Our city library service runs radio and reading clubs for children of eight and over.
We invite designs for a small two-legged desk robot that chats and dances, to act as the clubs' presenter.

1. We need 300 robots a year.
2. It listens and answers aloud over the branch's wireless network. It shows its mood as a picture face at least 25 mm square.
3. It stands unaided on a level table when switched off. Under its own power it shifts its weight onto one leg, steps forward and back, and kicks with the free foot.
4. Standing straight, it fits a storage box 130 mm wide, 80 mm deep and 140 mm high inside. It weighs no more than 200 g.
5. One charge gives at least 1 hour of mixed talking and dancing.
6. It charges from our 5 V, 1 A USB-C chargers. The plugs' grips measure up to 12.35 x 6.5 mm. It is full within 10 hours and can talk while plugged in.
7. While it stands on both feet, 50 N pressed down on the middle of its head breaks nothing.
8. Children will hold a moving leg or foot. The robot must give up the move without damage and without restarting.
9. It meets EN 71-1 and EN IEC 62115 for users of eight and over. The battery can be reached only with a tool.
10. Our technician can replace any motor or the battery with hand screwdrivers and no soldering.
11. It looks like a radio presenter from across a table. A mark on each side of the head carries the branch's own colour.
12. It is used and stored indoors, dry, at 5 to 35 °C.

---

## What a step asks of a 200 g robot

At the mass limit the robot weighs 1.96 N. With the hips 47 mm apart, standing upright on one leg puts 1.96 N x 23.5 mm = 0.046 N m on that ankle. It would also topple, because its weight lies outside the foot. So the body must lean over the standing foot before the other foot leaves the table.

The other loads are the 50 N press, which is 25 N a leg, and a child holding a foot. A held foot puts the motor's full stall torque into horn, leg and foot.

## Four joints, and no balancing

Each leg gets a hip that turns about the vertical and an ankle that rolls about a fore-and-aft axis. The ankles shift the weight and the hips then swing the free side forward.

A knee would give a more natural walk. A knee servo standing upright like the ankle's adds at least its 22.6 mm case to a robot 122 mm high. That makes about 144 mm, over the 140 mm limit. Laid flat it would fit, but the two servos alone, with metal gears, would take 26 g, and the robot is only about 18 g under the mass limit. Four joints moving through timed poses need no tilt sensor, and flat soles hold the robot up without power.

## Soles that push the body over

The pushing foot rolls up on its outer edge, 56° from the table, and lifts its side of the body. A 41 mm sole centred under the leg reaches out 20.5 mm and leans the body less than 12°. The same sole set outward reaches 31 mm from the ankle and leans it 22 to 24°. The weight then lies about 2 mm inside the standing sole, an estimate still to be tested. It includes the servos' metal gears and the post on the lid: their 17 g lie about 10.5 mm from the standing ankle and the rest about 7 mm, so they cost 17 x 3.5 / 182 = 0.3 mm. The inner edges stay 27 mm apart with the legs straight, which leaves room for the hips to twist 20° in a step.

In the push, the ankle angle is the lean plus 56°, or 78 to 80°. A servo with 90° each way covers this and the kick.

## Servo torque

If the pushing ankle lifted the whole 1.96 N on its 31 mm edge, it would need 0.061 N m. A 13 g micro servo with metal gears stalls at 0.18 N m and can hold about 0.06. A step may ask 0.08 for a moment, by estimate. A servo with a third of this stall torque would have nothing left. The hips only turn the robot and need far less, but the same servo there means one spare part. Its 500 degrees/s without load covers the dance's fastest move, which averages 284.

The output runs in plain plastic bearings, so the legs will rock a little. A pad under the body, 0.5 mm above each leg's front edge, stops forward rocking at about 2°.

## An ankle held at both ends

Hanging the foot on the servo's shaft alone would put the whole weight on one plastic bearing, with the leg to one side of it. Instead the foot has two uprights. The rear one holds the servo's horn. The front one has a closed eye round a 4 mm trunnion on the leg.

Under the press the trunnion takes about 12.5 N, 4 mm from the leg's face. That is 50 N mm on a section modulus of 6.3 mm³, or 8 MPa. An open fork would be easier to fit, but a pull on the foot would lift it off. The closed eye needs a way in, so a groove down the upright's inner face lets the trunnion past. Foot and servo then slide back 2.3 mm together, and one screw, driven through a hole in the leg's front, locks them.

The servo's lower tab sweeps a radius of nearly 12 mm, and the sole's top is 12 mm below the axis. A channel 3 mm deep gives the tab and its lead room and leaves 2 mm of sole. With the foot turned 90°, the sole's top is 4 mm from the leg's side.

## Packing the head

The body is 66 mm square and 40.6 mm high. The hip servos hang shaft down at the sides with the cell between them. The main board lies flat, 3.2 mm above the servos. On edge it would not fit: its shorter side is 52 mm and the inside height is 42 mm.

The display stands in rails behind the front window. The speaker sits behind slots in the rear wall, beneath the charging socket. A recess round the socket, 39 x 10.5 mm, takes the plug's grip. The microphone hears through a 1.4 mm port, a duct and a foam gasket under the board.

## Power through a stall

Mixed use averages 2.5 W, with 7 W for a quarter of the time dancing and 1 W for the rest talking. A 1.2 Ah, 3.7 V cell holds 4.4 Wh, or 1.8 hours before losses. Half that cell would miss the hour.

Four stalled servos draw 4 x 0.65 = 2.6 A at 5 V, which is 3.5 A from the cell before losses. I allow 5 A. The cell gives 6 A, and its plug has two 3 A contacts to each pole.

The controller runs from the 5 V step-up, so a sagging cell doesn't restart it. It reads the sag as a stall and stops the pulses. It must do so before the resettable fuse, which holds 2.6 A, opens; that time is to be worked out. With USB connected, the controller and amplifier run from the cable while the cell charges at 298 mA.

## Prints for 300 robots

Each robot has twelve printed pieces, so the year needs 3,600 prints. Injection moulding would need a tool for nearly every shape, with side actions for the wall openings, and 300 robots a year don't carry that. I choose filament printing in PLA: it is stiff, it comes coloured, and 35 °C is well below its softening point.

Printing asks for a flat face on the bed and loads that run along the layers:

- The body prints floor down, with walls of 1.8 mm, three beads.
- The legs print hip face down, which lays the trunnion along the layers.
- The headphones have no flat back, so they print on their back on supports, and the layers run round the band.

The foam gasket and cell pad are laser cut. The board is FR4. Servos, horns, display, speaker, cell, connectors and screws are bought.

## A presenter's head

Headphones and two aerials make the radio character. The band is the spring that holds the headphones on: 8 N spreads it, and at rest it is unstrained, because PLA creeps under steady load. Between the aerials a post, 13 x 6 mm and 17 mm high, stops the band under a palm. It ends 2 mm under the band's middle, which sags about 1 mm as the headphones are sprung on, and it stands central, so the lid still fits either way round. Each ear cup has a glued star, printed separately so that its colour can follow the branch.

## Leads through turning hips

Each ankle lead runs up inside the leg, leaves by a notch behind the hip shaft and enters the body through a slot in the floor. Notch and slot pass the servo's plug, so the lead stays uncut. Between them it sways freely as the hip turns. Spare length lies in loops over the cell cover.

## Assembly and service

1. Glue on the hip pads and screw in the hip servos.
2. Push each leg, its horn in place, onto the hip shaft and drive the screw from inside the empty leg.
3. Join foot, horn and ankle servo, and fit them as one.
4. Fit speaker, cell, cover and display, then the board with the servos plugged in.
5. Close the lid, drive its two screws from below and spring on the headphones.

Service runs backwards with a small screwdriver. The feet roll aside to clear the lid screws.

## Check against the brief

1. **300 a year:** the processes need no moulds, but capacity isn't shown: a set's printing hours, times 300, must be set against the printers'.
2. **Talk and face:** the picture is 27.7 mm square against 25, met. The wireless link isn't shown: a controller with a radio must be named. Speech in a noisy room is to be tested.
3. **Standing and dancing:** standing unpowered is met by the flat soles, with the weight near the middle of their 54 mm. The travel and torque suffice; steps are to be tested, since 2 mm of margin is small and nothing corrects a slip. The hips' sideways rocking has still to be taken off it.
4. **Size and mass:** 109 x 66 x 122 mm in 130 x 80 x 140, met. Mass is to be tested: the estimate is 182 g, but with every print solid it would pass 200 g, so the infill must be fixed.
5. **One hour:** met by calculation if it dances for a quarter of the time, with 1.8 hours before losses, which may take 40%.
6. **Charging:** 1,200 / 298 is 4 hours plus the final taper, within 10, met. So are the charger, at 0.6 A of its 1 A, and the 12.35 x 6.5 mm grip, which the recess clears. Talking on the cable is met by the supply layout.
7. **50 N on the head:** to be tested, with a flat palm and with fingers on the lid. The lid's ribs, with the strips of roof over them, would see about 31 of the 50 MPa that solid PLA bears, and the servos' bearings have no rating for this thrust: the maker must give one, or a stop at each hip take it. A flat palm is a weak spot. It meets the band first and can unclip it. Without the post it would then put 25 N on each aerial tip, which bears about 13 N sideways. The post stops the band after 2 mm, with about 2 mm still left to the aerials, and takes the 50 N down to the ribs. On its 70 mm², and 3.6 mm off its middle, that is 0.7 + 1.4 = 2.1 MPa.
8. **Held leg or foot:** to be tested. The supply bears the stall if the pulses stop before the fuse opens. Nylon gears would be the likely casualty, so all four servos have metal ones, at about 13 g a servo instead of 9, and machine screws hold the horns to the metal shafts. The horns stay nylon: at 0.18 N m, 2.3 mm from the axis, their 21 teeth share 78 N on about 38 mm², or 2 MPa in shear.
9. **Standards:** to be tested, once a held motor's heat and the pinch between sole and leg are worked out. The cell lies behind a screwed lid and a screwed cover, so the tool requirement is met.
10. **Repair:** met for the servos. Every servo and the cell unplug, but the cell is taped into a close cradle and needs a pull strap, so that nobody levers it out. The servo plugs have no key, but plus is in the middle, so a reversed one does no harm.
11. **Character and colour:** the marks are met by two stars; recognition, by headphones and aerials, is to be tried with children.
12. **Indoors, 5 to 35 °C:** PLA softens at about 55 °C, which leaves 20 °C for the robot's own heat; that is to be measured. A hot parked car would soften the shells.

One limit stays with the software: the feet can meet on tiptoe if the hips turn far against each other, so no move may ask for that.

design.py (build123d, millimetres) builds the pieces and their assembly, and ends with product, the parts list, where each made piece names the folder of its shop programs. Its other words: bodies: what moves as one, the first standing still; joins: how the copies of a body hold; joints: a tree, each at 0 in the pose drawn; cables: drawn only; order: each copy with the way it comes from, and how far; show: about six seconds of the product at work; yearly: how many are made in a year; spec: the ratings, loads, sizes and flows of such a product; drives: what moves each axis. Part 1 of 2:

FILE: design.py
"""Biped chatting and dancing robot: a printed box on two legs, with a hip and an ankle servo for each."""
from math import asin, cos, degrees, radians, sin, tan

from build123d import *


# ---- Axes. The face looks toward -y; the robot's left is +x.
HIP_X = 23.5                    # each hip axis from the middle
ANKLE_Z = 17.0                  # ankle axes above the soles
LEG_TOP = 30.4                  # above the ankle axis
HIP_GAP = 2.9                   # leg top to body
YAWS = (-9.0, 0.0)              # left and right hip as they stand
ROLLS = (3.0, 0.9)              # left and right ankle as they stand, with the +x edge raised
HIP_SWING = 30.0                # each hip both ways from straight
ANKLE_SWING = 90.0              # each ankle both ways from flat: the servo's whole travel, for sitting and kicking
TIPTOE, STRIDE = 56.0, 20.0     # of a step: the pushing sole against the floor, which tips the weight onto the other foot; the hips' twist

# ---- Prints
WALL = 1.8                      # three beads
THIN = 1.2                      # two beads
PLAY = 0.2                      # a side, round what is pushed in
SNUG = 0.15                     # a side, round horns, pegs and stars
PILOT, CLEAR = 1.6, 2.3         # holes for 2 mm thread-forming screws
LEAD_IN, BREAK = 0.4, 0.3       # chamfers on pins, and on rims and mouths
CORNER = 0.5                    # of windows, slots and pockets
SCREW_D, SCREW_L = 2.0, 8.0
HORN_SCREW_L = 6.0              # enters a servo's shaft 3.5, as its maker's screw does

# ---- Servo, SG90 standard case: z up the shaft from the bottom, x toward the motor end
SERVO_L, SERVO_W, SERVO_H = 22.6, 12.2, 22.7
SERVO_MID = 5.4                 # middle of the case from the shaft
TAB_SPAN, TAB_PITCH, TAB_Z, TAB_T = 32.2, 27.8, 15.9, 2.5
TAB_HOLES = (SERVO_MID - TAB_PITCH / 2, SERVO_MID + TAB_PITCH / 2)
BOSS_D, BOSS_TOP = 11.8, 26.7
IDLER_D, IDLER_X = 5.6, 6.0     # the small boss over the gear pin
SPLINE_D, SPLINE_ROOT, SPLINE_TEETH, SPLINE_TOP = 4.8, 4.4, 21, 29.9
JOURNAL_D, JOURNAL_L, JOURNAL_PLAY, SPLINE_HOLE = 5.0, 5.0, 0.05, 4.5
TAB_HOLE, TAB_SLIT, TAB_R, SERVO_R = 2.2, 1.0, 1.2, 0.6
SEAM, SEAMS = 0.2, (4.0, 15.3)  # between bottom cap, middle case and gear cover
LEAD_Z = 5.0                    # where the lead leaves the case

# ---- The servos' own horns for the 21-tooth spline
HUB_D, HUB_H, SOCKET_H, ARM_T = 6.9, 3.8, 2.6, 1.4
HORN_FACE = SPLINE_TOP + HUB_H - SOCKET_H       # outer face, from the servo's bottom
ARM_TIP, ARM_REACH = 4.0, 15.0                  # a long arm tapers to this width at this reach
CROSS_ROOT, CROSS_X, CROSS_Y = HUB_D, 6.2, 8.0  # hip horn: the long arms' width at the middle; its arms as clipped
ARM_ROOT, ARM_L = 5.6, 10.2                     # ankle horn: likewise
ARM_HOLES, ARM_HOLE_D = (4.8, 6.8, 8.8), 1.0

# ---- Leg: origin where hip and ankle axes cross
LEG_W, LEG_FRONT, LEG_BACK, LEG_LOW = 15.8, -14.5, 14.3, -8.8
LEG_CORNER, LEG_EDGE = 0.8, 1.6
LEG_ROOF = 4.0
LEG_SERVO_Y = -9.8              # the ankle servo's bottom
HORN_POCKET = 2.6
SHIELD_Y, SHIELD_W, SHIELD_H, SHIELD_SIDE = -2.8, 18.4, 16.0, 3.0
MARK_Y, MARK_W, MARK_H, MARK_DEPTH = 1.4, 3.4, 2.0, 0.3
DRIVER_HOLE = 3.2               # lets a screwdriver reach the servo's tab screw
TRUNNION_D, TRUNNION_SUNK = 4.0, 1.0    # the ankle's front pivot, and how far its end lies behind the foot's face
TRUNNION_GRIP = 2.1                     # its length in the closed part of the foot's eye
FOOT_SLIDE = TRUNNION_GRIP + PLAY       # foot and servo come up so far forward, then slide back onto the trunnion
FRONT_RIB_W, FRONT_RIB_LOW = 4.2, -7.0  # backs the trunnion
NOTCH_W, NOTCH_Y, NOTCH_Z, NOTCH_EDGE = 10.0, 9.6, 22.5, 0.8    # passes the ankle lead and its plug
TAB_BOSS_D, TAB_BOSS_H = 5.6, 1.2       # covers the tab screw's tip

# ---- Foot: origin on the sole under the leg, outer side toward +x
SOLE_W, SOLE_L, SOLE_T = 41.0, 54.0, 5.0
SOLE_R_IN, SOLE_R_OUT, SOLE_EDGE, SOLE_CHAMFER = 4.0, 6.0, 1.8, 0.6
UPRIGHT_W, UPRIGHT_H, UPRIGHT_R, UPRIGHT_EDGE, GUSSET = 20.0, 26.4, 8.0, 0.8, 3.5
SOLE_IN = -UPRIGHT_W / 2        # the inner edge is flush with the uprights
SOLE_FLOOR = 2.0                # under the channel between the uprights
FRONT_T, REAR_T = 5.3, 4.5      # the uprights' thickness
END_PLAY = 0.7                  # in front of the leg: takes the scatter of leg, servo, horn and foot
FRONT_FACE = LEG_FRONT - END_PLAY       # inner faces of the uprights
REAR_FACE = LEG_SERVO_Y + HORN_FACE + THIN - REAR_T
PIVOT_HOLE, SPARE_HOLE, SPARE_Z = TRUNNION_D + 2 * PLAY, 1.6, 6.3
GROOVE_FLARE = 0.5              # a side, leads the trunnion in

# ---- Body: origin in the middle of its underside
BODY_W, BODY_H, BODY_R, BODY_EDGE = 66.0, 40.6, 6.0, 2.0
HALF = BODY_W / 2
INNER = HALF - WALL
WINDOW_W, WINDOW_H, WINDOW_Z = 29.5, 28.0, 21.6
PORT_D, PORT_X, PORT_Z = 1.4, 17.6, 26.1
HIP_SERVO_Z = HORN_FACE - HORN_POCKET - HIP_GAP     # the hip servo's bottom, which is uppermost
HIP_SEAT = HIP_SERVO_Z - TAB_Z - TAB_T
SEAT_W, SEAT_L = 9.0, 4.7                           # posts under the hip servos' tabs
LEAD_SLOT_X, LEAD_SLOT_Y, LEAD_SLOT_R = (17.4, 26.8, 30.4), (8.2, 11.3, 17.8), 1.5      # follows the ankle lead through the hip's swing
TONGUE_H, TONGUE_GAP, TONGUE_ROOT = 3.0, 35.0, 1.0  # the rim that enters the lid
BEAD_L, BEAD_H, BEAD_Z, BEAD_RAMP = 10.0, 0.7, 1.4, 1.3     # its two catches, which keep the seam shut between the lid's screws
LID_SCREWS = [(side * (HALF - BODY_R),) * 2 for side in (1, -1)]       # from below, in two opposite corners
WELL_D, WELL_WEB = 4.4, 4.2                         # their wells, and what lies between head and lid
PAD_X, PAD_Y, PAD_L, PAD_W, PAD_T, PAD_CHAMFER = 21.0, -14.0, 17.0, 9.0, 2.4, 0.8
PEG_D, PEG_PITCH, PEG_SLOT = 3.0, 8.0, 0.6          # one peg in a hole, one in a slot

# ---- Lid and aerials: origin in the middle of the seam
LID_H, LID_T, LID_EDGE = 5.2, 1.6, 1.6
AERIAL_X, AERIAL_ANGLE, AERIAL_L, AERIAL_D = 9.4, 34.0, 17.5, 4.4
AERIAL_TIP_D, AERIAL_TIP_R, AERIAL_TAPER, AERIAL_ROOT, AERIAL_BLEND = 3.0, 0.9, 5.0, 4.0, 0.8
SPINE_L, SPINE_W, SPINE_T, BRACE_W = 56.0, 8.0, 2.0, 3.6        # rib under the aerials, and its brace from front to rear
RELIEF_L, RELIEF_W, RELIEF_DEPTH = 9.0, 12.0, 0.4   # over the cell's lead
LID_PILOT = 4.4

# ---- Headphones: origin midway between the cups
EAR_Z, EAR_LEAN = 26.6, 5.0
CUP_D, CUP_T, CUP_EDGE_IN, CUP_EDGE_OUT = 39.0, 7.0, 2.5, 3.5
DOME_D, DOME_T, DOME_EDGE = 30.0, 4.2, 4.0
BAND_D, BAND_R, BAND_FLAT, BAND_TOP, BAND_BLEND = 5.8, 29.5, 7.5, 41.6, 1.0
CATCH_L, CATCH_W, CATCH_H, CATCH_R = 10.0, 6.0, 2.4, 1.0
PALM_POST_L, PALM_POST_W, PALM_GAP = 13.0, 6.0, 2.0     # the lid's post, which stops the band under a palm; the gap lets the band sag as it is sprung on
PALM_POST_H = EAR_Z + BAND_TOP * cos(radians(EAR_LEAN)) - BAND_D / 2 - PALM_GAP - BODY_H - LID_H
STAR_R, STAR_WAIST, STAR_TIP, STAR_T, STAR_SEAT = 10.2, 4.3, 0.5, 1.6, 0.4

# ---- Display, 1.54 inch 240 x 240 panel with its ribbon at the top
LCD_W, LCD_H, LCD_T, LCD_ACTIVE, LCD_BORDER = 31.5, 33.7, 2.0, 27.7, 1.5
LCD_Y = THIN - HALF
LCD_Z = WINDOW_Z - LCD_ACTIVE / 2 - LCD_BORDER
RAIL_LAP, LCD_SLOT = 2.0, LCD_T + 2 * PLAY

# ---- Main board: origin under the middle of the body
BOARD_Z, BOARD_T = 28.8, 1.6
DECK = BOARD_Z + BOARD_T
BOARD_X0, BOARD_X1, BOARD_FRONT, BOARD_BACK = -23.2, 29.0, -26.9, 30.8
BOARD_R, BOARD_CORNER = 1.0, 3.0                # the router's radius, and the corner that follows the wall
BAY_X, BAY_Y0, BAY_Y1 = 7.6, -0.5, 24.6         # the bay in which the servo plugs lie
RECESS_X, RECESS_Y = 16.4, -25.0                # the edge stands back from the display and its ribbon
BOARD_SCREWS = [(-20.0, -24.2), (25.8, -24.2), (-20.0, 27.7), (20.0, 27.7)]
BOARD_HOLE, POST_D, BOARD_SLIDE = 2.2, 5.0, 2.5
MIC_X, MIC_Y, MIC_HOLE, DUCT_X, DUCT_D, DUCT_DROP = 19.0, -24.2, 0.5, 18.2, 2.0, 0.4
GASKET_D, GASKET_BORE, GASKET_T, GASKET_FREE = 5.4, 2.0, 1.0, 1.5
USB_W, USB_H, USB_R, USB_PLUG_H = 8.94, 3.26, 1.5, 6.5      # USB Type-C shell and overmould
USB_MOUTH, KNOB_TIP = 32.2, 33.3
PANEL_W, PANEL_H, PANEL_Z, PANEL_R, PANEL_RECESS = 39.0, USB_PLUG_H + 4, 2.6, 2.5, 0.6      # takes the overmould and a fingertip
SWITCH_X, SWITCH_Z, SWITCH_SLOT = 11.2, 2.4, (5.0, 3.6)
BUTTON_X, BUTTON_Z, BUTTON_SLOT = -10.3, 3.8, (4.4, 4.8)
LAMP_X, LAMP_Z, LAMP_HOLE = -16.3, 0.8, 2.0     # shows that the cell is charging
PIN_PITCH, HEADER_X = 2.54, (15.0, 25.0)        # right leg's header, left leg's header
HEADER_ROWS = (BAY_Y0 - 6.6, BAY_Y0 - 6.6 + PIN_PITCH)      # holes of the upper and the lower pins
CELL_SOCKET, SPEAKER_SOCKET, RIBBON_MOUTH = (3.1, 10.2), (-9.6, -8.6), -19.0

# ---- Plugs and leads
PIN, PIN_HOLE, PIN_L, PIN_TAIL = 0.64, 1.0, 6.0, 3.0        # 2.54 mm header
PLUG_W, PLUG_L, PLUG_T = 7.8, 14.0, 2.5                     # servo plug
GRIP = 0.02                                                 # of a plug's contacts on their pins, and of a shaft's M2 thread on its screw
XH_WAYS, XH_PITCH, XH_MATED, XH_HOLE = 5, 2.5, 9.8, 0.95    # JST XH
PICO_PITCH, PICO_MATED, PICO_HOLE = 1.25, 5.6, 0.5          # Molex PicoBlade
WIRE_D, WIRE_PITCH, WIRE_FAN, BEND = 1.0, 1.15, 1.8, 3.05   # servo leads; every bend in diameters
CELL_WIRE, SPEAKER_WIRE, RIBBON_T, RIBBON_PITCH, RIBBON_WAYS = 1.1, 0.7, 0.3, 0.5, 12

# ---- Ways of the leads
LOOP_X, LOOP_Y = 13.0, -18.0                    # the servo leads' spare length, over the cell cover
LOOP_Z = {"right ankle": 18.0, "left ankle": 19.3, "left hip": 20.6, "right hip": 21.9}
HIP_WAY_Y, ANKLE_WAY_Y = (10.2, 14.0, 17.8), (15.3, 18.8, 22.6)         # into the loop, out of it, and up the board's bay
CHANNEL_X, CHANNEL_Y, CHANNEL_TOP = 4.1, -12.65, 18.8                   # beside the leg's front rib
WINDOW_WAY = [(5.3, -4.0, 20.6), (5.3, 4.0, 24.4)]                      # over the servo, behind the shield window
NOTCH_WAY, FLOOR_WAY_Z = (2.8, 12.7, 24.4), 10.0                        # between these the ankle lead sways freely
CELL_LEAD_Z, CELL_CROSS_Z, CELL_RISE_X = 10.0, 24.6, 10.1
SPEAKER_LEAD_X, SPEAKER_CROSS_Z, SPEAKER_RISE, SPEAKER_TURN_X = 13.2, 26.6, (9.6, 21.0), -2.0
RIBBON_FOLD_Z = 24.0

# ---- Speaker and cell
SPEAKER_W, SPEAKER_H, SPEAKER_T, SPEAKER_R, SPEAKER_Z = 30.0, 20.0, 6.8, 2.0, 14.0
MOUTH_W, MOUTH_H, MOUTH_R, MOUTH_DEPTH = 24.0, 15.0, 4.0, 1.0
VENT_W, VENT_H, VENT_PITCH, VENTS = 1.8, 12.0, 3.8, 6
CELL_W, CELL_L, CELL_T, CELL_R, CELL_Y = 30.0, 42.0, 10.0, 2.0, -1.0
TAPE_W, TAPE_L, TAPE_R, TAPE_T = 24.0, 36.0, 2.0, 1.0
CELL_ROOM, CELL_SWELL = 0.6, 0.8
CRADLE_TOP = WALL + TAPE_T + CELL_T + CELL_SWELL
CRADLE_FRONT, CRADLE_REAR = CELL_Y - CELL_L / 2 - CELL_ROOM, CELL_Y + CELL_L / 2 + CELL_ROOM        # inner faces
SIDE_GAP, SIDE_GAP_Y, LEAD_GAP = 26.0, -3.5, 9.0    # in the cradle's walls: beside the hip servos, and for the cell's lead
COVER_W, COVER_SCREW, COVER_SLIDE = 31.6, (0, -25.6), 1.6
LUG_W, LUG_H, TENON_W = 8.0, 5.6, 4.0               # the cover's tenons, and the lugs that they slide into
LUG_PITCH = LEAD_GAP + LUG_W

BELOW = (Align.CENTER, Align.CENTER, Align.MAX)
ABOVE = (Align.CENTER, Align.CENTER, Align.MIN)


def across(y):
    """A plane square to y, seen from the front: its x is x, its y is z, and it extrudes toward -y."""
    return Plane.XZ.offset(-y)


def keyhole(grow):
    """The outline of a servo's two bosses, with the small one toward +x."""
    with BuildSketch() as outline:
        Circle(BOSS_D / 2 + grow)
        with Locations((IDLER_X / 2, 0)):
            SlotCenterToCenter(IDLER_X, IDLER_D + 2 * grow)
    return outline.sketch


def toothed(count, tip, root):
    """A ring of pointed teeth, the first on +x."""
    corners = [Vector((tip, root)[k % 2], 0).rotate(Axis.Z, 180 * k / count) for k in range(2 * count)]
    with BuildSketch() as outline:
        Polygon(*corners, align=None)
    return outline.sketch


def arm_outline(grow, root, length):
    """A horn's hub and one tapered arm, toward -y."""
    end = root - (root - ARM_TIP) * length / ARM_REACH
    with BuildSketch() as outline:
        Circle(HUB_D / 2 + grow)
        Polygon((root / 2 + grow, 0), (-root / 2 - grow, 0), (-end / 2 - grow, -length - grow), (end / 2 + grow, -length - grow), align=None)
    return outline.sketch


def cross_outline(grow):
    with BuildSketch() as outline:
        with PolarLocations(0, 2):
            add(arm_outline(grow, CROSS_ROOT, CROSS_Y))
        RectangleRounded(2 * (CROSS_X + grow), ARM_TIP + 2 * grow, CORNER)
    return outline.sketch


def star_outline(grow):
    with BuildSketch() as outline:
        add(toothed(5, STAR_R, STAR_WAIST), rotation=90)
        fillet(outline.vertices().sort_by_distance((0, 0, 0))[5:], STAR_TIP)
        if grow:
            offset(amount=grow)
    return outline.sketch


# ================================================================ Pieces that the shop makes

def make_body():
    with BuildPart() as body:
        # Tub
        with BuildSketch():
            RectangleRounded(BODY_W, BODY_W, BODY_R)
        extrude(amount=BODY_H)
        fillet(body.edges().group_by(Axis.Z)[0], BODY_EDGE)
        with BuildSketch(Plane.XY.offset(WALL)):
            RectangleRounded(2 * INNER, 2 * INNER, BODY_R - WALL)
        extrude(amount=BODY_H, mode=Mode.SUBTRACT)
        add(rim_tongue())

        # Slots for the ankle leads, with both edges broken
        (x0, x1, x2), (y0, y1, y2) = LEAD_SLOT_X, LEAD_SLOT_Y
        with BuildSketch() as slots:
            Polygon((x0, y1), (x1, y1), (x1, y0), (x2, y0), (x2, y2), (x0, y2), align=None)
            fillet(slots.vertices(), LEAD_SLOT_R)
            mirror(about=Plane.YZ)
        extrude(amount=WALL, mode=Mode.SUBTRACT)
        chamfer([edge for face in body.faces().filter_by(Plane.XY) for rim in face.inner_wires() for edge in rim.edges() if edge.center().Z < 2 * WALL], LEAD_IN)

        # Hip servo seats, boss holes and peg holes
        for side in (1, -1):
            for end, hole in zip((1, -1), TAB_HOLES):
                y = -SERVO_MID + end * (SERVO_L / 2 + PLAY)
                with Locations((side * (HIP_X - (SERVO_W - SEAT_W) / 2 - PLAY), y, WALL)):
                    Box(SEAT_W, SEAT_L, HIP_SEAT - WALL, align=(Align.CENTER, Align.MIN if end > 0 else Align.MAX, Align.MIN))
                with Locations((side * HIP_X, -hole, HIP_SEAT)):
                    Hole(PILOT / 2, SCREW_L - TAB_T + PILOT / 2)
            with BuildSketch():
                with Locations((side * HIP_X, 0)):
                    add(keyhole(PLAY), rotation=-90)
                with Locations((side * (PAD_X + PEG_PITCH / 2), PAD_Y)):
                    Circle(PEG_D / 2 + SNUG)
                with Locations((side * (PAD_X - PEG_PITCH / 2), PAD_Y)):
                    SlotCenterToCenter(PEG_SLOT, PEG_D + 2 * SNUG)
            extrude(amount=WALL, mode=Mode.SUBTRACT)

        # Board posts, each tied to its wall
        with BuildSketch(Plane.XY.offset(WALL)):
            for x, y in BOARD_SCREWS:
                with Locations((x, y)):
                    Circle(POST_D / 2)
                    Rectangle(POST_D if y > 0 else WALL, INNER - abs(y) + WALL / 4, align=(Align.CENTER, Align.MIN if y > 0 else Align.MAX))
        extrude(amount=BOARD_Z - WALL)
        with Locations(*[(x, y, BOARD_Z) for x, y in BOARD_SCREWS]):
            CounterSinkHole(PILOT / 2, PILOT / 2 + BREAK, SCREW_L, counter_sink_angle=90)

        # Wells for the lid's screws
        reach = WELL_D / 2 + THIN
        with BuildSketch(Plane.XY.offset(WALL)):
            with Locations(*[(side * INNER, side * INNER) for side in (1, -1)]):
                RectangleRounded(2 * (BODY_R - WALL + reach), 2 * (BODY_R - WALL + reach), reach)
            RectangleRounded(2 * INNER, 2 * INNER, BODY_R - WALL, mode=Mode.INTERSECT)
        extrude(amount=BODY_H - WALL)
        with Locations(*[Plane((x, y, 0), z_dir=(0, 0, -1)) for x, y in LID_SCREWS]):
            CounterBoreHole(CLEAR / 2, WELL_D / 2, BODY_H - WELL_WEB, BODY_H)
            CounterSinkHole(WELL_D / 2, WELL_D / 2 + LEAD_IN, WALL, counter_sink_angle=90)

        # Display rails and microphone tower
        rail_back = LCD_Y + LCD_SLOT + THIN
        with BuildSketch(Plane.XY.offset(WALL)):
            with Locations((0, rail_back)), GridLocations(LCD_W + PLAY + WALL - RAIL_LAP, 0, 2, 1):
                Rectangle(RAIL_LAP + PLAY + WALL, rail_back - LCD_Y, align=(Align.CENTER, Align.MAX))
            with Locations((MIC_X, MIC_Y)):
                Circle(GASKET_D / 2)
                Rectangle(GASKET_D, INNER + MIC_Y, align=(Align.CENTER, Align.MAX))
        extrude(amount=BOARD_Z - GASKET_T - WALL)
        with Locations((MIC_X, -SERVO_MID - TAB_SPAN / 2 - PLAY, HIP_SEAT)):        # a flat on the tower lets the left hip servo's tab pass
            Box(GASKET_D, GASKET_D, BOARD_Z, align=(Align.CENTER, Align.MIN, Align.MIN), mode=Mode.SUBTRACT)
        with Locations((0, LCD_Y, LCD_Z)):
            Box(LCD_W + 2 * PLAY, LCD_SLOT, BODY_H, align=(Align.CENTER, Align.MIN, Align.MIN), mode=Mode.SUBTRACT)
        with Locations((MIC_X, MIC_Y, BOARD_Z - GASKET_T)):
            Hole(DUCT_D / 2 + PLAY, BOARD_Z - GASKET_T - PORT_Z + DUCT_DROP + DUCT_D)
        with BuildSketch(across(MIC_Y)):
            with Locations((DUCT_X, PORT_Z - DUCT_DROP)):
                Rectangle(DUCT_D, DUCT_D, rotation=45)
        extrude(amount=INNER + MIC_Y, mode=Mode.SUBTRACT)

        # Screen window and microphone port
        with BuildSketch(across(-INNER)):
            with Locations((0, WINDOW_Z)):
                RectangleRounded(WINDOW_W, WINDOW_H, CORNER)
            with Locations((PORT_X, PORT_Z)):
                Circle(PORT_D / 2)
        extrude(amount=WALL, mode=Mode.SUBTRACT)

        # Cell cradle, with a post and two lugs for its cover
        with BuildSketch(Plane.XY.offset(WALL)):
            with Locations((0, CELL_Y)):
                RectangleRounded(CELL_W + 2 * (CELL_ROOM + THIN), CELL_L + 2 * (CELL_ROOM + THIN), THIN)
                Rectangle(CELL_W + 2 * CELL_ROOM, CELL_L + 2 * CELL_ROOM, mode=Mode.SUBTRACT)
            with Locations((0, SIDE_GAP_Y)):
                Rectangle(2 * CELL_W, SIDE_GAP, mode=Mode.SUBTRACT)
            with Locations((0, CRADLE_REAR)):
                Rectangle(LEAD_GAP, 4 * THIN, mode=Mode.SUBTRACT)
            with Locations(COVER_SCREW):
                Circle(POST_D / 2)
                Rectangle(POST_D, CRADLE_FRONT - COVER_SCREW[1], align=(Align.CENTER, Align.MIN))
        extrude(amount=CRADLE_TOP - WALL)
        with Locations((*COVER_SCREW, CRADLE_TOP)):
            CounterSinkHole(PILOT / 2, PILOT / 2 + BREAK, SCREW_L, counter_sink_angle=90)
        wide, high = TENON_W / 2 + PLAY, WALL + PLAY
        with BuildSketch(across(CRADLE_REAR)):
            with Locations((0, CRADLE_TOP)), GridLocations(LUG_PITCH, 0, 2, 1):
                Rectangle(LUG_W, LUG_H, align=(Align.CENTER, Align.MIN))
                Polygon((-wide, 0), (wide, 0), (wide, high), (0, high + wide), (-wide, high), align=None, mode=Mode.SUBTRACT)
        extrude(amount=-THIN)

        # Speaker ledges
        with Locations((0, INNER, WALL)), GridLocations(SPEAKER_H, 0, 2, 1):
            Box(WALL, SPEAKER_T, SPEAKER_Z - SPEAKER_H / 2 - WALL, align=(Align.CENTER, Align.MAX, Align.MIN))
        with Locations((0, INNER, WALL)), GridLocations(SPEAKER_W + 2 * PLAY + POST_D / 2, 0, 2, 1):
            Box(POST_D / 2, SPEAKER_T / 2, SPEAKER_Z, align=(Align.CENTER, Align.MAX, Align.MIN))

        # Rear wall: sound slots, USB-C socket, switch, button and charging lamp
        with BuildSketch(across(HALF)):
            with Locations((0, SPEAKER_Z)), GridLocations(VENT_PITCH, 0, VENTS, 1):
                SlotOverall(VENT_H, VENT_W, rotation=90)
            with Locations((0, DECK + USB_H / 2 + PLAY)):
                RectangleRounded(USB_W + 4 * PLAY, USB_H + 6 * PLAY, USB_R)
            with Locations((SWITCH_X, DECK + SWITCH_Z + PLAY)):
                RectangleRounded(*SWITCH_SLOT, CORNER)
            with Locations((BUTTON_X, DECK + BUTTON_Z + PLAY)):
                RectangleRounded(*BUTTON_SLOT, CORNER)
            with Locations((LAMP_X, DECK + LAMP_Z)):
                Circle(LAMP_HOLE / 2)
        extrude(amount=WALL, mode=Mode.SUBTRACT)
        with BuildSketch(across(HALF)):
            with Locations((0, DECK + PANEL_Z)):
                RectangleRounded(PANEL_W, PANEL_H, PANEL_R)
        extrude(amount=PANEL_RECESS, taper=45, mode=Mode.SUBTRACT)

        # Eyes for the headphones' catches
        with BuildSketch(Plane.YZ):
            with Locations((0, EAR_Z)):
                RectangleRounded(CATCH_L + 2 * SNUG, CATCH_W + 2 * SNUG, CATCH_R, rotation=-EAR_LEAN)
        extrude(amount=HALF, both=True, mode=Mode.SUBTRACT)
    return body.part


def rim_tongue():
    """The body's rim that enters the lid, on a 45 degree corbel, with a catch on each side."""
    out, back = INNER - PLAY, INNER - PLAY - THIN
    corbel = INNER - back
    base = Plane.XY.offset(BODY_H - TONGUE_ROOT - corbel)
    with BuildPart() as tongue:
        with BuildSketch(base):
            RectangleRounded(2 * INNER, 2 * INNER, BODY_R - WALL)
        extrude(amount=corbel + TONGUE_ROOT)
        with BuildSketch(Plane.XY.offset(BODY_H)):
            RectangleRounded(2 * out, 2 * out, BODY_R - HALF + out)
        extrude(amount=TONGUE_H)
        chamfer(tongue.edges().group_by(Axis.Z)[-1], BREAK)
        with BuildSketch(base):
            RectangleRounded(2 * INNER, 2 * INNER, BODY_R - WALL)
        extrude(amount=corbel, taper=45, mode=Mode.SUBTRACT)
        with BuildSketch(base):
            RectangleRounded(2 * back, 2 * back, BODY_R - HALF + back)
            Rectangle(TONGUE_GAP, BODY_W)
        extrude(amount=3 * TONGUE_H, mode=Mode.SUBTRACT)
        with BuildSketch(Plane.XZ):
            z = BODY_H + BEAD_Z
            bead = [(out, z - BREAK), (out + BREAK, z), (out + BEAD_H, z), (out + BEAD_H, z + PLAY), (out, z + BEAD_RAMP)]
            for side in (1, -1):
                Polygon(*[(side * x, height) for x, height in bead][::side], align=None)
        extrude(amount=BEAD_L / 2, both=True)
    return tongue.part


def make_lid():
    with BuildPart() as lid:
        with BuildSketch():
            RectangleRounded(BODY_W, BODY_W, BODY_R)
        extrude(amount=LID_H)
        fillet(lid.edges().group_by(Axis.Z)[-1], LID_EDGE)

        # Two aerials, blended into the top; each bears about 13 N sideways at its tip, and band and post shield them from above
        for side in (1, -1):
            way = (side * cos(radians(AERIAL_ANGLE)), 0, sin(radians(AERIAL_ANGLE)))
            with BuildSketch(Plane((side * AERIAL_X, 0, LID_H), x_dir=way, z_dir=(0, -side, 0))) as profile:
                Polygon((-AERIAL_ROOT, 0), (AERIAL_L, 0), (AERIAL_L, AERIAL_TIP_D / 2), (AERIAL_L - AERIAL_TAPER, AERIAL_D / 2),
                        (-AERIAL_ROOT, AERIAL_D / 2), align=None)
                fillet(profile.vertices().group_by(Axis.X)[-1].sort_by(Axis.Y)[-1], AERIAL_TIP_R)
            revolve(axis=Axis((side * AERIAL_X, 0, LID_H), way))
        top = lid.faces().filter_by(Plane.XY).sort_by(Axis.Z)[-1]
        fillet([edge for root in top.inner_wires() for edge in root.edges()], AERIAL_BLEND)

        # Post under the band, central so that it serves with the lid on either way round
        with BuildSketch(Plane.XY.offset(LID_H)):
            SlotOverall(PALM_POST_L, PALM_POST_W, rotation=90)
        extrude(amount=PALM_POST_H)
        chamfer(lid.edges().group_by(Axis.Z)[-1], BREAK)

        # Hollow underside with a groove for each catch
        with BuildSketch():
            RectangleRounded(2 * INNER, 2 * INNER, BODY_R - WALL)
        extrude(amount=LID_H - LID_T, mode=Mode.SUBTRACT)
        out, low, top = INNER - PLAY, BEAD_Z - PLAY, BEAD_Z + BEAD_RAMP + PLAY
        groove = [(out, low), (HALF - THIN, low), (HALF - THIN, top - BEAD_H - PLAY), (out, top)]
        with BuildSketch(Plane.XZ):
            for side in (1, -1):
                Polygon(*[(side * x, height) for x, height in groove][::side], align=None)
        extrude(amount=BEAD_L / 2 + 2 * PLAY, both=True, mode=Mode.SUBTRACT)

        # Screw bosses
        with Locations(*LID_SCREWS):
            Cylinder(POST_D / 2, LID_H - LID_T, align=ABOVE)
        with Locations(*[Plane((x, y, 0), z_dir=(0, 0, -1)) for x, y in LID_SCREWS]):
            Hole(PILOT / 2, LID_PILOT)

        # Ribs, and room for the cell's lead with the lid on either way round
        with Locations((0, 0, LID_H - LID_T)):
            Box(SPINE_L, SPINE_W, SPINE_T, align=BELOW)
            Box(BRACE_W, 2 * INNER, SPINE_T, align=BELOW)
            with PolarLocations(0, 2), Locations(((CELL_SOCKET[0] + CELL_RISE_X) / 2, CELL_SOCKET[1])):
                Box(RELIEF_L, RELIEF_W, RELIEF_DEPTH, align=ABOVE, mode=Mode.SUBTRACT)
    return lid.part


def make_headphones():
    """The band is a spring: 8 N spreads the cups over the body's rear corners, and their catches snap into its eyes. It rests unstrained, as PLA creeps."""
    face = HALF + CUP_T + DOME_T
    with BuildPart() as phones:
        # One cup: cushion and dome
        with BuildSketch() as profile:
            Polygon((HALF, 0), (face, 0), (face, DOME_D / 2), (HALF + CUP_T, DOME_D / 2), (HALF + CUP_T, CUP_D / 2), (HALF, CUP_D / 2), align=None)
            for corner, radius in (((face, DOME_D / 2), DOME_EDGE), ((HALF + CUP_T, CUP_D / 2), CUP_EDGE_OUT), ((HALF, CUP_D / 2), CUP_EDGE_IN)):
                fillet(profile.vertices().sort_by_distance(corner)[0], radius)
        revolve(axis=Axis.X)
        with BuildSketch(Plane.YZ.offset(face)):
            add(star_outline(SNUG))
        extrude(amount=-STAR_SEAT, mode=Mode.SUBTRACT)

        # Its catch, square on all sides, so that no push or pull along the wall cams it out
        with BuildSketch(Plane.YZ.offset(HALF)):
            RectangleRounded(CATCH_L, CATCH_W, CATCH_R)
        extrude(amount=-CATCH_H)
        chamfer(phones.edges().group_by(Axis.X)[0], BREAK)
        mirror(about=Plane.YZ)

        # Band, blended into the cups
        reach, low = BAND_FLAT + BAND_R, BAND_TOP - BAND_R
        with BuildLine(Plane.XZ) as path:
            RadiusArc((-reach, low), (-BAND_FLAT, BAND_TOP), BAND_R)
            Line((-BAND_FLAT, BAND_TOP), (BAND_FLAT, BAND_TOP))
            RadiusArc((BAND_FLAT, BAND_TOP), (reach, low), BAND_R)
        with BuildSketch(Plane.XY.offset(low)):
            with Locations((-reach, 0)):
                Circle(BAND_D / 2)
        sweep(path=path.line)
        fillet(phones.edges(Select.NEW).filter_by(GeomType.BSPLINE), BAND_BLEND)
    return phones.part


def make_star():
    with BuildPart() as star:
        extrude(star_outline(0), amount=STAR_T)
        chamfer(star.edges().group_by(Axis.Z)[-1], BREAK)
    return star.part


def make_hip_pad():
    """Meets the leg's front edge when the leg rocks 2 degrees forward on the servo's shaft. z = 0 lies against the body."""
    with BuildPart() as pad:
        with BuildSketch():
            SlotOverall(PAD_L, PAD_W)
        extrude(amount=-PAD_T)
        chamfer(pad.edges().group_by(Axis.Z)[0], PAD_CHAMFER)
        with GridLocations(PEG_PITCH, 0, 2, 1):     # pegs
            Cylinder(PEG_D / 2, WALL, align=ABOVE)
        chamfer(pad.edges().group_by(Axis.Z)[-1], LEAD_IN)
    return pad.part


def make_cell_cover():
    """Shuts the cell in, away from leads and solder tails: two tenons behind, a screw in front"""
    front, rear = CRADLE_FRONT - THIN, CRADLE_REAR - PLAY
    with BuildPart() as cover:
        with BuildSketch():
            with Locations((0, (front + rear) / 2)):
                RectangleRounded(COVER_W, rear - front, THIN)
            with Locations((0, rear)), GridLocations(LUG_PITCH, 0, 2, 1):
                RectangleRounded(TENON_W, 2 * (PLAY + THIN), CORNER)
            with Locations(COVER_SCREW):
                Circle(POST_D / 2)
                Rectangle(POST_D, POST_D, align=(Align.CENTER, Align.MIN))
        extrude(amount=WALL)
        with Locations(COVER_SCREW):
            Hole(CLEAR / 2)
    return cover.part


def make_leg():
    room_w, room_top = SERVO_W + 2 * PLAY, LEG_TOP - LEG_ROOF
    room_front, room_back = LEG_FRONT + THIN, LEG_BACK - THIN
    tab_back = LEG_SERVO_Y + TAB_Z + TAB_T
    with BuildPart() as leg:
        with BuildSketch(Plane.XY.offset(LEG_LOW)):
            with Locations((0, (LEG_FRONT + LEG_BACK) / 2)):
                Rectangle(LEG_W, LEG_BACK - LEG_FRONT)
        extrude(amount=LEG_TOP - LEG_LOW)
        fillet(leg.edges().group_by(Axis.Z)[-1], LEG_EDGE)
        fillet(leg.edges().filter_by(Axis.Z), LEG_CORNER)

        # Servo room, open below, with a way for the lead each side of the front rib
        with BuildSketch(Plane.XY.offset(LEG_LOW)):
            with Locations((0, room_front)):
                Rectangle(room_w, room_back - room_front, align=(Align.CENTER, Align.MIN))
        extrude(amount=room_top - LEG_LOW, mode=Mode.SUBTRACT)
        chamfer(leg.faces().sort_by(Axis.Z)[0].inner_wires()[0].edges(), BREAK)
        rib = LEG_SERVO_Y - FOOT_SLIDE - PLAY
        with BuildSketch(Plane.YZ):
            Polygon((room_front, FRONT_RIB_LOW), (rib, FRONT_RIB_LOW + 2 * (rib - room_front)), (rib, room_top), (room_front, room_top), align=None)
        extrude(amount=FRONT_RIB_W / 2, both=True)
        with BuildSketch(across(LEG_BACK)):
            add(keyhole(PLAY), rotation=90)
            Rectangle(BOSS_D + 2 * PLAY, -LEG_LOW, align=(Align.CENTER, Align.MAX))
        extrude(amount=THIN + BREAK, mode=Mode.SUBTRACT)

        # Notch for the lead, with every edge that the lead can touch broken
        with Locations((0, NOTCH_Y, NOTCH_Z)):
            Box(NOTCH_W, LEG_BACK, LEG_TOP, align=(Align.CENTER, Align.MIN, Align.MIN), mode=Mode.SUBTRACT)
        chamfer([e for e in leg.edges().filter_by(Axis.X) if abs(e.center().Y - NOTCH_Y) < PLAY], NOTCH_EDGE)
        with BuildSketch(across(NOTCH_Y)):
            with Locations((0, LEG_TOP)):
                Trapezoid(NOTCH_W + 2 * NOTCH_EDGE, NOTCH_EDGE, 45, rotation=180, align=(Align.CENTER, Align.MIN))
        extrude(amount=NOTCH_Y - LEG_BACK, mode=Mode.SUBTRACT)

        # Bar and boss for the tab screw
        with Locations((0, tab_back, NOTCH_Z)):
            Box(room_w, room_back - tab_back, NOTCH_Z - SERVO_MID - SERVO_L / 2 - PLAY, align=(Align.CENTER, Align.MIN, Align.MAX))
        with Locations(Plane((0, LEG_BACK, TAB_HOLES[1]), z_dir=(0, 1, 0))):
            Cone(TAB_BOSS_D / 2, TAB_BOSS_D / 2 - TAB_BOSS_H, TAB_BOSS_H, align=ABOVE)
        with Locations(across(tab_back) * Pos(0, TAB_HOLES[1])):
            CounterSinkHole(PILOT / 2, PILOT / 2 + BREAK, SCREW_L - TAB_T + CORNER, counter_sink_angle=90)

        # Screwdriver hole and trunnion
        with Locations(across(LEG_FRONT) * Pos(0, TAB_HOLES[1])):
            Hole(DRIVER_HOLE / 2, LEG_SERVO_Y - LEG_FRONT)
        with Locations(across(LEG_FRONT)):
            Cylinder(TRUNNION_D / 2, END_PLAY + FRONT_T - TRUNNION_SUNK, align=ABOVE)
        chamfer(leg.edges().group_by(Axis.Y)[0], BREAK)

        # Shield windows, and the shallow mark above each
        with BuildSketch(Plane.YZ):
            with Locations((SHIELD_Y, room_top - SHIELD_SIDE)):
                Ellipse(SHIELD_W / 2, SHIELD_H - SHIELD_SIDE)
                Rectangle(2 * SHIELD_W, SHIELD_H, align=(Align.CENTER, Align.MIN), mode=Mode.SUBTRACT)
                Rectangle(SHIELD_W, SHIELD_SIDE, align=(Align.CENTER, Align.MIN))
        shield = extrude(amount=LEG_W, both=True, mode=Mode.PRIVATE)
        add(shield - Box(room_w, BODY_W, BODY_W, mode=Mode.PRIVATE), mode=Mode.SUBTRACT)
        with Locations((0, MARK_Y, room_top)), GridLocations(LEG_W, 0, 2, 1):
            Box(2 * MARK_DEPTH, MARK_W, MARK_H, align=ABOVE, mode=Mode.SUBTRACT)

        # Roof: horn pocket and screw hole
        with BuildSketch(Plane.XY.offset(LEG_TOP)):
            add(cross_outline(SNUG))
        extrude(amount=-HORN_POCKET, mode=Mode.SUBTRACT)
        with BuildSketch(Plane.XY.offset(LEG_TOP)):
            Circle(CLEAR / 2)
        extrude(amount=-LEG_ROOF, mode=Mode.SUBTRACT)
    return leg.part


def make_left_foot():
    half = UPRIGHT_W / 2
    with BuildPart() as foot:
        # Sole
        with BuildSketch() as sole:
            with Locations((SOLE_IN, 0)):
                Rectangle(SOLE_W, SOLE_L, align=(Align.MIN, Align.CENTER))
            fillet(sole.vertices().group_by(Axis.X)[-1], SOLE_R_OUT)
            fillet(sole.vertices().group_by(Axis.X)[0], SOLE_R_IN)
        extrude(amount=SOLE_T)
        fillet(foot.edges().group_by(Axis.Z)[-1], SOLE_EDGE)
        chamfer(foot.edges().group_by(Axis.Z)[0], SOLE_CHAMFER)

        # Two uprights, each with a gusset on the outer side
        for y, thick, outer in ((FRONT_FACE, FRONT_T, 0), (REAR_FACE, -REAR_T, -1)):
            with BuildPart() as upright:
                with BuildSketch(across(y)) as outline:
                    Polygon((-half, SOLE_CHAMFER), (half + GUSSET, SOLE_CHAMFER), (half + GUSSET, SOLE_T), (half, SOLE_T + GUSSET),
                            (half, UPRIGHT_H), (-half, UPRIGHT_H), align=None)
                    fillet(outline.vertices().group_by(Axis.Y)[-1], UPRIGHT_R)
                extrude(amount=thick)
                fillet([e for e in upright.edges().group_by(Axis.Y)[outer] if e.center().Z > SOLE_T], UPRIGHT_EDGE)

        # Sunken channel between the uprights, from the gussets' toes out through the inner edge: leg, servo tab and lead swing in it
        with BuildSketch(Plane.XY.offset(SOLE_FLOOR)):
            with Locations((SOLE_IN, FRONT_FACE)):
                Rectangle(UPRIGHT_W + GUSSET, REAR_FACE - FRONT_FACE, align=Align.MIN)
        extrude(amount=SOLE_T - SOLE_FLOOR, mode=Mode.SUBTRACT)

        # Closed eye for the leg's trunnion, and above it a small hole that stays empty
        with Locations(Plane((0, FRONT_FACE, ANKLE_Z), z_dir=(0, 1, 0))):
            Hole(PIVOT_HOLE / 2, FRONT_T)
        with Locations(Plane((0, FRONT_FACE, ANKLE_Z + SPARE_Z), z_dir=(0, 1, 0))):
            Hole(SPARE_HOLE / 2, FRONT_T)

        # Groove in the inner face, down which the trunnion's end reaches the eye
        with BuildSketch(across(FRONT_FACE)):
            eye, mouth = PIVOT_HOLE / 2, PIVOT_HOLE / 2 + GROOVE_FLARE
            Polygon((-eye, ANKLE_Z), (eye, ANKLE_Z), (mouth, UPRIGHT_H), (-mouth, UPRIGHT_H), align=None)
        extrude(amount=FRONT_T - TRUNNION_SUNK - TRUNNION_GRIP, mode=Mode.SUBTRACT)

        # The horn's pocket, with a web that the ankle screw clamps to the horn
        with BuildSketch(across(REAR_FACE)):
            with Locations((0, ANKLE_Z)):
                add(arm_outline(SNUG, ARM_ROOT, ARM_L))
        extrude(amount=THIN - REAR_T, mode=Mode.SUBTRACT)
        with Locations(across(REAR_FACE) * Pos(0, ANKLE_Z)):
            Hole(CLEAR / 2, REAR_T)
    return foot.part


def make_right_foot():
    with BuildPart() as foot:
        add(mirror(make_left_foot(), Plane.YZ, mode=Mode.PRIVATE))
    return foot.part


def make_main_board():
    with BuildPart() as board:
        with BuildSketch() as outline:
            Polygon((BOARD_X0, BOARD_FRONT), (BOARD_X1, BOARD_FRONT), (BOARD_X1, BAY_Y0), (BAY_X, BAY_Y0), (BAY_X, BAY_Y1),
                    (-BOARD_X0, BAY_Y1), (-BOARD_X0, BOARD_BACK), (BOARD_X0, BOARD_BACK), align=None)
            fillet(outline.vertices().sort_by_distance((BOARD_X1, BOARD_FRONT))[0], BOARD_CORNER)
            fillet([v for v in outline.vertices() if v.Y >= BAY_Y0 or v.X < 0], BOARD_R)
            with Locations((0, RECESS_Y)):
                RectangleRounded(2 * RECESS_X, RECESS_X, BOARD_R, align=(Align.CENTER, Align.MAX), mode=Mode.SUBTRACT)
        extrude(amount=BOARD_T)
        with Locations(*BOARD_SCREWS):
            Hole(BOARD_HOLE / 2)
        with Locations((MIC_X, MIC_Y)):
            Hole(MIC_HOLE / 2)
        with Locations(*[(x, y) for x in HEADER_X for y in HEADER_ROWS]), GridLocations(PIN_PITCH, 0, 3, 1):
            Hole(PIN_HOLE / 2)
        with Locations(CELL_SOCKET), GridLocations(0, XH_PITCH, 1, XH_WAYS):
            Hole(XH_HOLE / 2)
        with Locations(SPEAKER_SOCKET), GridLocations(PICO_PITCH, 0, 2, 1):
            Hole(PICO_HOLE / 2)
    return board.part


def make_microphone_gasket():
    """Seals the duct to the port in the board, which squeezes it by a third"""
    with BuildPart() as gasket:
        Cylinder(GASKET_D / 2, GASKET_FREE, align=ABOVE)
        Hole(GASKET_BORE / 2)
    return gasket.part


def make_cell_pad():
    """Foam tape under the cell"""
    with BuildPart() as pad:
        with BuildSketch():
            RectangleRounded(TAPE_W, TAPE_L, TAPE_R)
        extrude(amount=TAPE_T)
    return pad.part


# ================================================================ Bought pieces

def make_servo_case():
    with BuildPart() as case:
        with BuildSketch():
            with Locations((SERVO_MID, 0)):
                RectangleRounded(SERVO_L, SERVO_W, SERVO_R)
        extrude(amount=SERVO_H)
        for seam in SEAMS:
            with BuildSketch(Plane.XY.offset(seam)):
                with Locations((SERVO_MID, 0)):
                    Rectangle(SERVO_L, SERVO_W)
                    RectangleRounded(SERVO_L - 2 * SEAM, SERVO_W - 2 * SEAM, SERVO_R - SEAM, mode=Mode.SUBTRACT)
            extrude(amount=SEAM, mode=Mode.SUBTRACT)
        with BuildSketch(Plane.XY.offset(TAB_Z)):
            with Locations((SERVO_MID, 0)):
                RectangleRounded(TAB_SPAN, SERVO_W, TAB_R)
                with GridLocations(TAB_PITCH, 0, 2, 1):
                    Circle(TAB_HOLE / 2, mode=Mode.SUBTRACT)
                with GridLocations(TAB_SPAN, 0, 2, 1):
                    Rectangle(TAB_SPAN - TAB_PITCH, TAB_SLIT, mode=Mode.SUBTRACT)
        extrude(amount=TAB_T)
        with BuildSketch(Plane.XY.offset(SERVO_H)):
            add(keyhole(0))
        extrude(amount=BOSS_TOP - SERVO_H)
        with Locations((0, 0, BOSS_TOP)):
            Hole((JOURNAL_D + JOURNAL_PLAY) / 2, JOURNAL_L + JOURNAL_PLAY)
    return case.part


def make_servo_output():
    with BuildPart() as output:
        with Locations((0, 0, BOSS_TOP)):
            Cylinder(JOURNAL_D / 2, JOURNAL_L, align=BELOW)
        with BuildSketch(Plane.XY.offset(BOSS_TOP)):
            add(toothed(SPLINE_TEETH, SPLINE_D / 2, SPLINE_ROOT / 2))
        extrude(amount=SPLINE_TOP - BOSS_TOP)
        with Locations((0, 0, SPLINE_TOP)):
            Hole((SCREW_D - GRIP) / 2, SPLINE_HOLE)     # M2 thread, drawn at its full width
    return output.part


def horn(arms, holes):
    """A servo horn with its outer face on z = 0 and its hub below."""
    with BuildPart() as piece:
        extrude(arms, amount=-ARM_T)
        Cylinder(HUB_D / 2, HUB_H, align=BELOW)
        with BuildSketch(Plane.XY.offset(-HUB_H)):
            add(toothed(SPLINE_TEETH, SPLINE_D / 2, SPLINE_ROOT / 2))
        extrude(amount=SOCKET_H, mode=Mode.SUBTRACT)
        Hole(CLEAR / 2)
        with Locations(*holes):
            Hole(ARM_HOLE_D / 2)
    return piece.part


def make_hip_horn():
    return horn(cross_outline(0), [(0, end * hole) for end in (1, -1) for hole in ARM_HOLES if hole < CROSS_Y])


def make_ankle_horn():
    return horn(arm_outline(0, ARM_ROOT, ARM_L), [(0, -hole) for hole in ARM_HOLES])


def pan_screw(d, length, tip):
    """Pan head screw with a cross recess; the tip's radius is in diameters, small for a thread-forming screw."""
    with BuildPart() as screw:
        with BuildSketch(Plane.XZ):
            Polygon((0, -length), (tip * d, -length), (d / 2, (1 - 2 * tip) * d - length), (d / 2, 0), (0.95 * d, 0), (0.95 * d, 0.48 * d),
                    (0.65 * d, 0.83 * d), (0, 0.83 * d), align=None)
        revolve(axis=Axis.Z)
        with BuildSketch(Plane.XY.offset(0.83 * d)):
            Rectangle(d, d / 4)
            Rectangle(d / 4, d)
        extrude(amount=-d / 2, mode=Mode.SUBTRACT)
    return screw.part


def make_display():
    """Glass toward -y; the origin is the middle of its lower front edge."""
    with BuildPart() as display:
        Box(LCD_W, LCD_T, LCD_H, align=(Align.CENTER, Align.MIN, Align.MIN))
    return display.part


def make_speaker():
    """Boxed speaker with an adhesive rim round its mouth, which looks toward +y."""
    with BuildPart() as speaker:
        with BuildSketch(across(0)):
            RectangleRounded(SPEAKER_W, SPEAKER_H, SPEAKER_R)
        extrude(amount=SPEAKER_T)
        with BuildSketch(across(0)):
            RectangleRounded(MOUTH_W, MOUTH_H, MOUTH_R)
        extrude(amount=MOUTH_DEPTH, mode=Mode.SUBTRACT)
    return speaker.part


def make_cell():
    with BuildPart() as cell:
        Box(CELL_W, CELL_L, CELL_T, align=ABOVE)
        fillet(cell.edges().filter_by(Axis.Y), CELL_R)
    return cell.part


def make_servo_header():
    """Two rows of three bent pins; the origin lies on the board, in the middle of the face that the plugs meet."""
    with BuildPart() as header:
        Box(3 * PIN_PITCH, PIN_PITCH, 2 * PIN_PITCH, align=(Align.CENTER, Align.MAX, Align.MIN))
        for hole, row in zip(HEADER_ROWS, (1.5, 0.5)):
            with Locations((0, hole - BAY_Y0 - PIN / 2, row * PIN_PITCH + PIN / 2)), GridLocations(PIN_PITCH, 0, 3, 1):
                Box(PIN, PIN, row * PIN_PITCH + PIN / 2 + PIN_TAIL, align=(Align.CENTER, Align.MIN, Align.MAX))
                Box(PIN, BAY_Y0 - hole + PIN_L, PIN, align=(Align.CENTER, Align.MIN, Align.MAX))
    return header.part


def make_servo_plug():
    with BuildPart() as plug:
        Box(PLUG_W, PLUG_L, PLUG_T, align=(Align.CENTER, Align.MIN, Align.CENTER))
        with GridLocations(PIN_PITCH, 0, 3, 1):
            Box(PIN - GRIP, PLUG_L / 2, PIN - GRIP, align=(Align.CENTER, Align.MIN, Align.CENTER), mode=Mode.SUBTRACT)
    return plug.part


# Shrouded sockets: ways, pitch, housing (length, width, height), its offset from the pins, wall, pin, tail, height with the plug
XH = (XH_WAYS, XH_PITCH, (14.9, 5.75, 7.0), -0.5, 0.85, PIN, 3.4, XH_MATED)
PICO = (2, PICO_PITCH, (4.25, 3.2, 4.2), 0.45, 0.5, 0.32, 2.4, PICO_MATED)


def keyed_well(size, shift, wall):
    """The room in a shrouded socket, with the slot that keys its plug."""
    with BuildSketch() as outline:
        with Locations((0, shift)):
            Rectangle(size[0] - 2 * wall, size[1] - 2 * wall)
            Rectangle(2 * wall, size[1] / 2, align=(Align.CENTER, Align.MIN))
    return outline.sketch


def socket(ways, pitch, size, shift, wall, pin, tail, mated):
    with BuildPart() as piece:
        with Locations((0, shift)):
            Box(*size, align=ABOVE)
        extrude(Pos(0, 0, 2 * wall) * keyed_well(size, shift, wall), amount=mated, mode=Mode.SUBTRACT)
        with Locations((0, 0, -tail)), GridLocations(pitch, 0, ways, 1):
            Box(pin, pin, tail + size[2] - wall, align=ABOVE)
    return piece.part


def keyed_plug(ways, pitch, size, shift, wall, pin, tail, mated):
    with BuildPart() as piece:
        extrude(Pos(0, 0, 2 * wall) * keyed_well(size, shift, wall), amount=mated - 2 * wall)
        with GridLocations(pitch, 0, ways, 1):
            Box(pin - GRIP, pin - GRIP, size[2], align=ABOVE, mode=Mode.SUBTRACT)
    return piece.part


# ================================================================ Places

SIDES = (1, -1)                 # left, right
STANCE = ANKLE_Z * cos(radians(ROLLS[0])) - (SOLE_IN + SOLE_CHAMFER) * sin(radians(ROLLS[0]))       # ankle axes above the floor
BODY = Pos(0, 0, STANCE + LEG_TOP + HIP_GAP)
EARS = BODY * Pos(0, 0, EAR_Z) * Rot(-EAR_LEAN, 0, 0)
LEGS = [Pos(side * HIP_X, 0, STANCE) * Rot(0, 0, yaw) for side, yaw in zip(SIDES, YAWS)]
FEET = [leg * Rot(0, -roll, 0) * Pos(0, 0, -ANKLE_Z) for leg, roll in zip(LEGS, ROLLS)]
HIP_SERVOS = [BODY * Location(Plane((side * HIP_X, 0, HIP_SERVO_Z), x_dir=(0, -1, 0), z_dir=(0, 0, -1))) for side in SIDES]
HIP_SHAFTS = [servo * Rot(0, 0, -yaw) for servo, yaw in zip(HIP_SERVOS, YAWS)]
ANKLE_SERVOS = [leg * Location(Plane((0, LEG_SERVO_Y, 0), x_dir=(0, 0, 1), z_dir=(0, 1, 0))) for leg in LEGS]
ANKLE_SHAFTS = [servo * Rot(0, 0, -roll) for servo, roll in zip(ANKLE_SERVOS, ROLLS)]
HORN = Pos(0, 0, HORN_FACE) * Rot(0, 0, -90)
SPLINE = Rot(0, 0, -90)
TAB_SCREWS = [Pos(hole, 0, TAB_Z) * Rot(180, 0, 0) for hole in TAB_HOLES]
STAR = Location(Plane.YZ.offset(HALF + CUP_T + DOME_T - STAR_SEAT))

HEADERS = [BODY * Pos(x, BAY_Y0, DECK) for x in HEADER_X]
CELL_PORT = BODY * Pos(*CELL_SOCKET, DECK) * Rot(0, 0, 90)
SPEAKER_PORT = BODY * Pos(*SPEAKER_SOCKET, DECK) * Rot(0, 0, 180)


def point(place, x=0, y=0, z=0):
    return (place * Pos(x, y, z)).position


def way(place, x, y, z):
    return point(place, x, y, z) - place.position


def wire(d, finish, corners):
    """A cable through corners (body, point), each rounded to a little over three diameters."""
    through = [[*corners[0], (corners[1][1] - corners[0][1]).normalized()]]
    for (_, before), (body, corner), (_, after) in zip(corners, corners[1:], corners[2:]):
        come, go = (corner - before).normalized(), (after - corner).normalized()
        reach = BEND * d * tan(radians(come.get_angle(go)) / 2)
        for spot, heading in ((corner - come * reach, come), (corner + go * reach, go)):
            if (spot - through[-1][1]).length > 0.5:
                through.append([body, spot, heading])
    if (corners[-1][1] - through[-1][1]).length < 0.5:
        through.pop()
    through.append([*corners[-1], (corners[-1][1] - corners[-2][1]).normalized()])
    return {"d": d, "finish": finish, "through": through}


def lead(d, finishes, *stretches):
    """Wires side by side. A stretch is (body, place, rows); a row is a corner and the step from one wire to the next."""
    middle = (len(finishes) - 1) / 2
    return [wire(d, finish, [(body, point(place, *(Vector(corner) + Vector(step) * (k - middle)))) for body, place, rows in stretches for corner, step in rows])
            for k, finish in enumerate(finishes)]


def flatwise(corners, pitch):
    """Rows for the inner corners of a lead that lies flat; with a positive pitch its last wire is the one on the right."""
    rights = [(Vector(b) - Vector(a)).cross(Vector(0, 0, 1)).normalized() for a, b in zip(corners, corners[1:])]
    return [(corner, (before + after) * pitch / (1 + before.dot(after))) for corner, before, after in zip(corners[1:], rights, rights[1:])]


def servo_leads():
    """The stock leads, uncut. Their spare length lies loose over the cell cover and gives as the hips turn; one loop each"""
    colours, p = ("#f08a24 plastic", "#d0281e plastic", "#5a3222 plastic"), WIRE_PITCH
    flat, edgewise, stacked = (p, 0, 0), (0, -p, 0), (0, 0, p)
    case_end = SERVO_MID - SERVO_L / 2
    leads = []
    for side, name, leg, x in zip(SIDES, ("left", "right"), LEGS, HEADER_X[::-1]):
        def outer(across_x, y, z):
            return side * across_x, y, z

        def loop(start, ways, z, pitch, row):
            """Round the loop, up the board's bay and into the plug on that row of pins."""
            (into, out, up), pins = ways, DECK + row * PIN_PITCH
            end = [((-LOOP_X, out, z), (x, out, z)), ((x, up, z),)][side < 0]
            corners = [*start, outer(LOOP_X, into, z), outer(LOOP_X, LOOP_Y, z), outer(-LOOP_X, LOOP_Y, z), *end]
            return [*flatwise(corners, pitch), (end[-1], (0, -pitch, 0) if side > 0 else flat),
                    ((x, up, pins), (WIRE_FAN, 0, 0)), ((x, BAY_Y0 + PLUG_L, pins), (PIN_PITCH, 0, 0))]

        # Hip: from the servo's rear end to the lower pins
        start = [outer(HIP_X, y, HIP_SERVO_Z - LEAD_Z) for y in (-case_end, HIP_WAY_Y[0])]
        leads += lead(WIRE_D, colours, ("body", BODY, [(start[0], flat), *loop(start, HIP_WAY_Y, LOOP_Z[f"{name} hip"], p, 0.5)]))

        # Ankle: round the servo's low end, up the leg's front, across the window, out of the notch and through the floor, to the upper pins
        exit_y, low, z = LEG_SERVO_Y + LEAD_Z, case_end - BEND * WIRE_D - SNUG, LOOP_Z[f"{name} ankle"]
        in_leg = [((0, exit_y, case_end), flat), ((0, exit_y, low), flat), (outer(CHANNEL_X, CHANNEL_Y, low), flat),
                  (outer(CHANNEL_X, CHANNEL_Y, CHANNEL_TOP), (p, 0, p / 2)), *[(outer(*corner), stacked) for corner in WINDOW_WAY],
                  (outer(*NOTCH_WAY), (0, -p, p))]
        climb = [outer(HIP_X, ANKLE_WAY_Y[0], height) for height in (FLOOR_WAY_Z, z)]
        in_body = [*[(corner, edgewise) for corner in climb], *loop(climb[1:], ANKLE_WAY_Y, z, -side * p, 1.5)]
        leads += lead(WIRE_D, colours, (f"{name} leg", leg, in_leg), ("body", BODY, in_body))
    return leads


def cell_lead():
    """Two wires to each pole and one from the thermistor: from the cell's rear end, up through the board's bay and down into its plug."""
    (x, y), end, top, turn = CELL_SOCKET, CELL_Y + CELL_L / 2, DECK + XH_MATED, BEND * CELL_WIRE + 0.1
    flat, pins = (CELL_WIRE + 2 * PLAY, 0, 0), (0, XH_PITCH, 0)
    rows = [((0, end, CELL_LEAD_Z), flat), ((0, end + turn, CELL_LEAD_Z), flat), ((0, end + turn, CELL_CROSS_Z), flat),
            ((CELL_RISE_X, y, CELL_CROSS_Z), pins), ((CELL_RISE_X, y, top + turn), pins), ((x, y, top + turn), pins), ((x, y, top), pins)]
    return lead(CELL_WIRE, [f"{colour} plastic" for colour in ("red", "black", "white", "black", "red")], ("body", BODY, rows))


def speaker_lead():
    """Up through the board's bay, behind the cell's plug and over the controller."""
    (x, y), middle, top, p = SPEAKER_SOCKET, INNER - SPEAKER_T / 2, DECK + PICO_MATED, SPEAKER_WIRE + PLAY
    over, flat = top + 4 * SPEAKER_WIRE, (p, 0, 0)
    corners = [(*SPEAKER_RISE, over), (SPEAKER_TURN_X, SPEAKER_RISE[1], over), (x, y, over)]
    rows = [((SPEAKER_LEAD_X, middle, SPEAKER_Z + SPEAKER_H / 2), flat), ((SPEAKER_LEAD_X, middle, SPEAKER_CROSS_Z), flat),
            ((*SPEAKER_RISE, SPEAKER_CROSS_Z), flat), (corners[0], (0, -p, 0)), *flatwise(corners, -p),
            (corners[-1], (PICO_PITCH, 0, 0)), ((x, y, top), (PICO_PITCH, 0, 0))]
    return lead(SPEAKER_WIRE, ("black plastic", "red plastic"), ("body", BODY, rows))


def display_ribbon():
    """Over the display's upper edge, down in a fold that holds its spare length, and into its socket."""
    turn = BEND * RIBBON_T + 0.05
    out, top, mouth = LCD_Y + LCD_T - RIBBON_PITCH, LCD_Z + LCD_H, DECK + turn
    corners = [(0, out, top), (0, out, top + turn), (0, out + 2 * turn, top + turn), (0, out + 2 * turn, RIBBON_FOLD_Z),
               (0, out + 4 * turn, RIBBON_FOLD_Z), (0, out + 4 * turn, mouth), (0, RIBBON_MOUTH, mouth)]
    return lead(RIBBON_T, ["#c8821e plastic"] * RIBBON_WAYS, ("body", BODY, [(corner, (RIBBON_PITCH, 0, 0)) for corner in corners]))
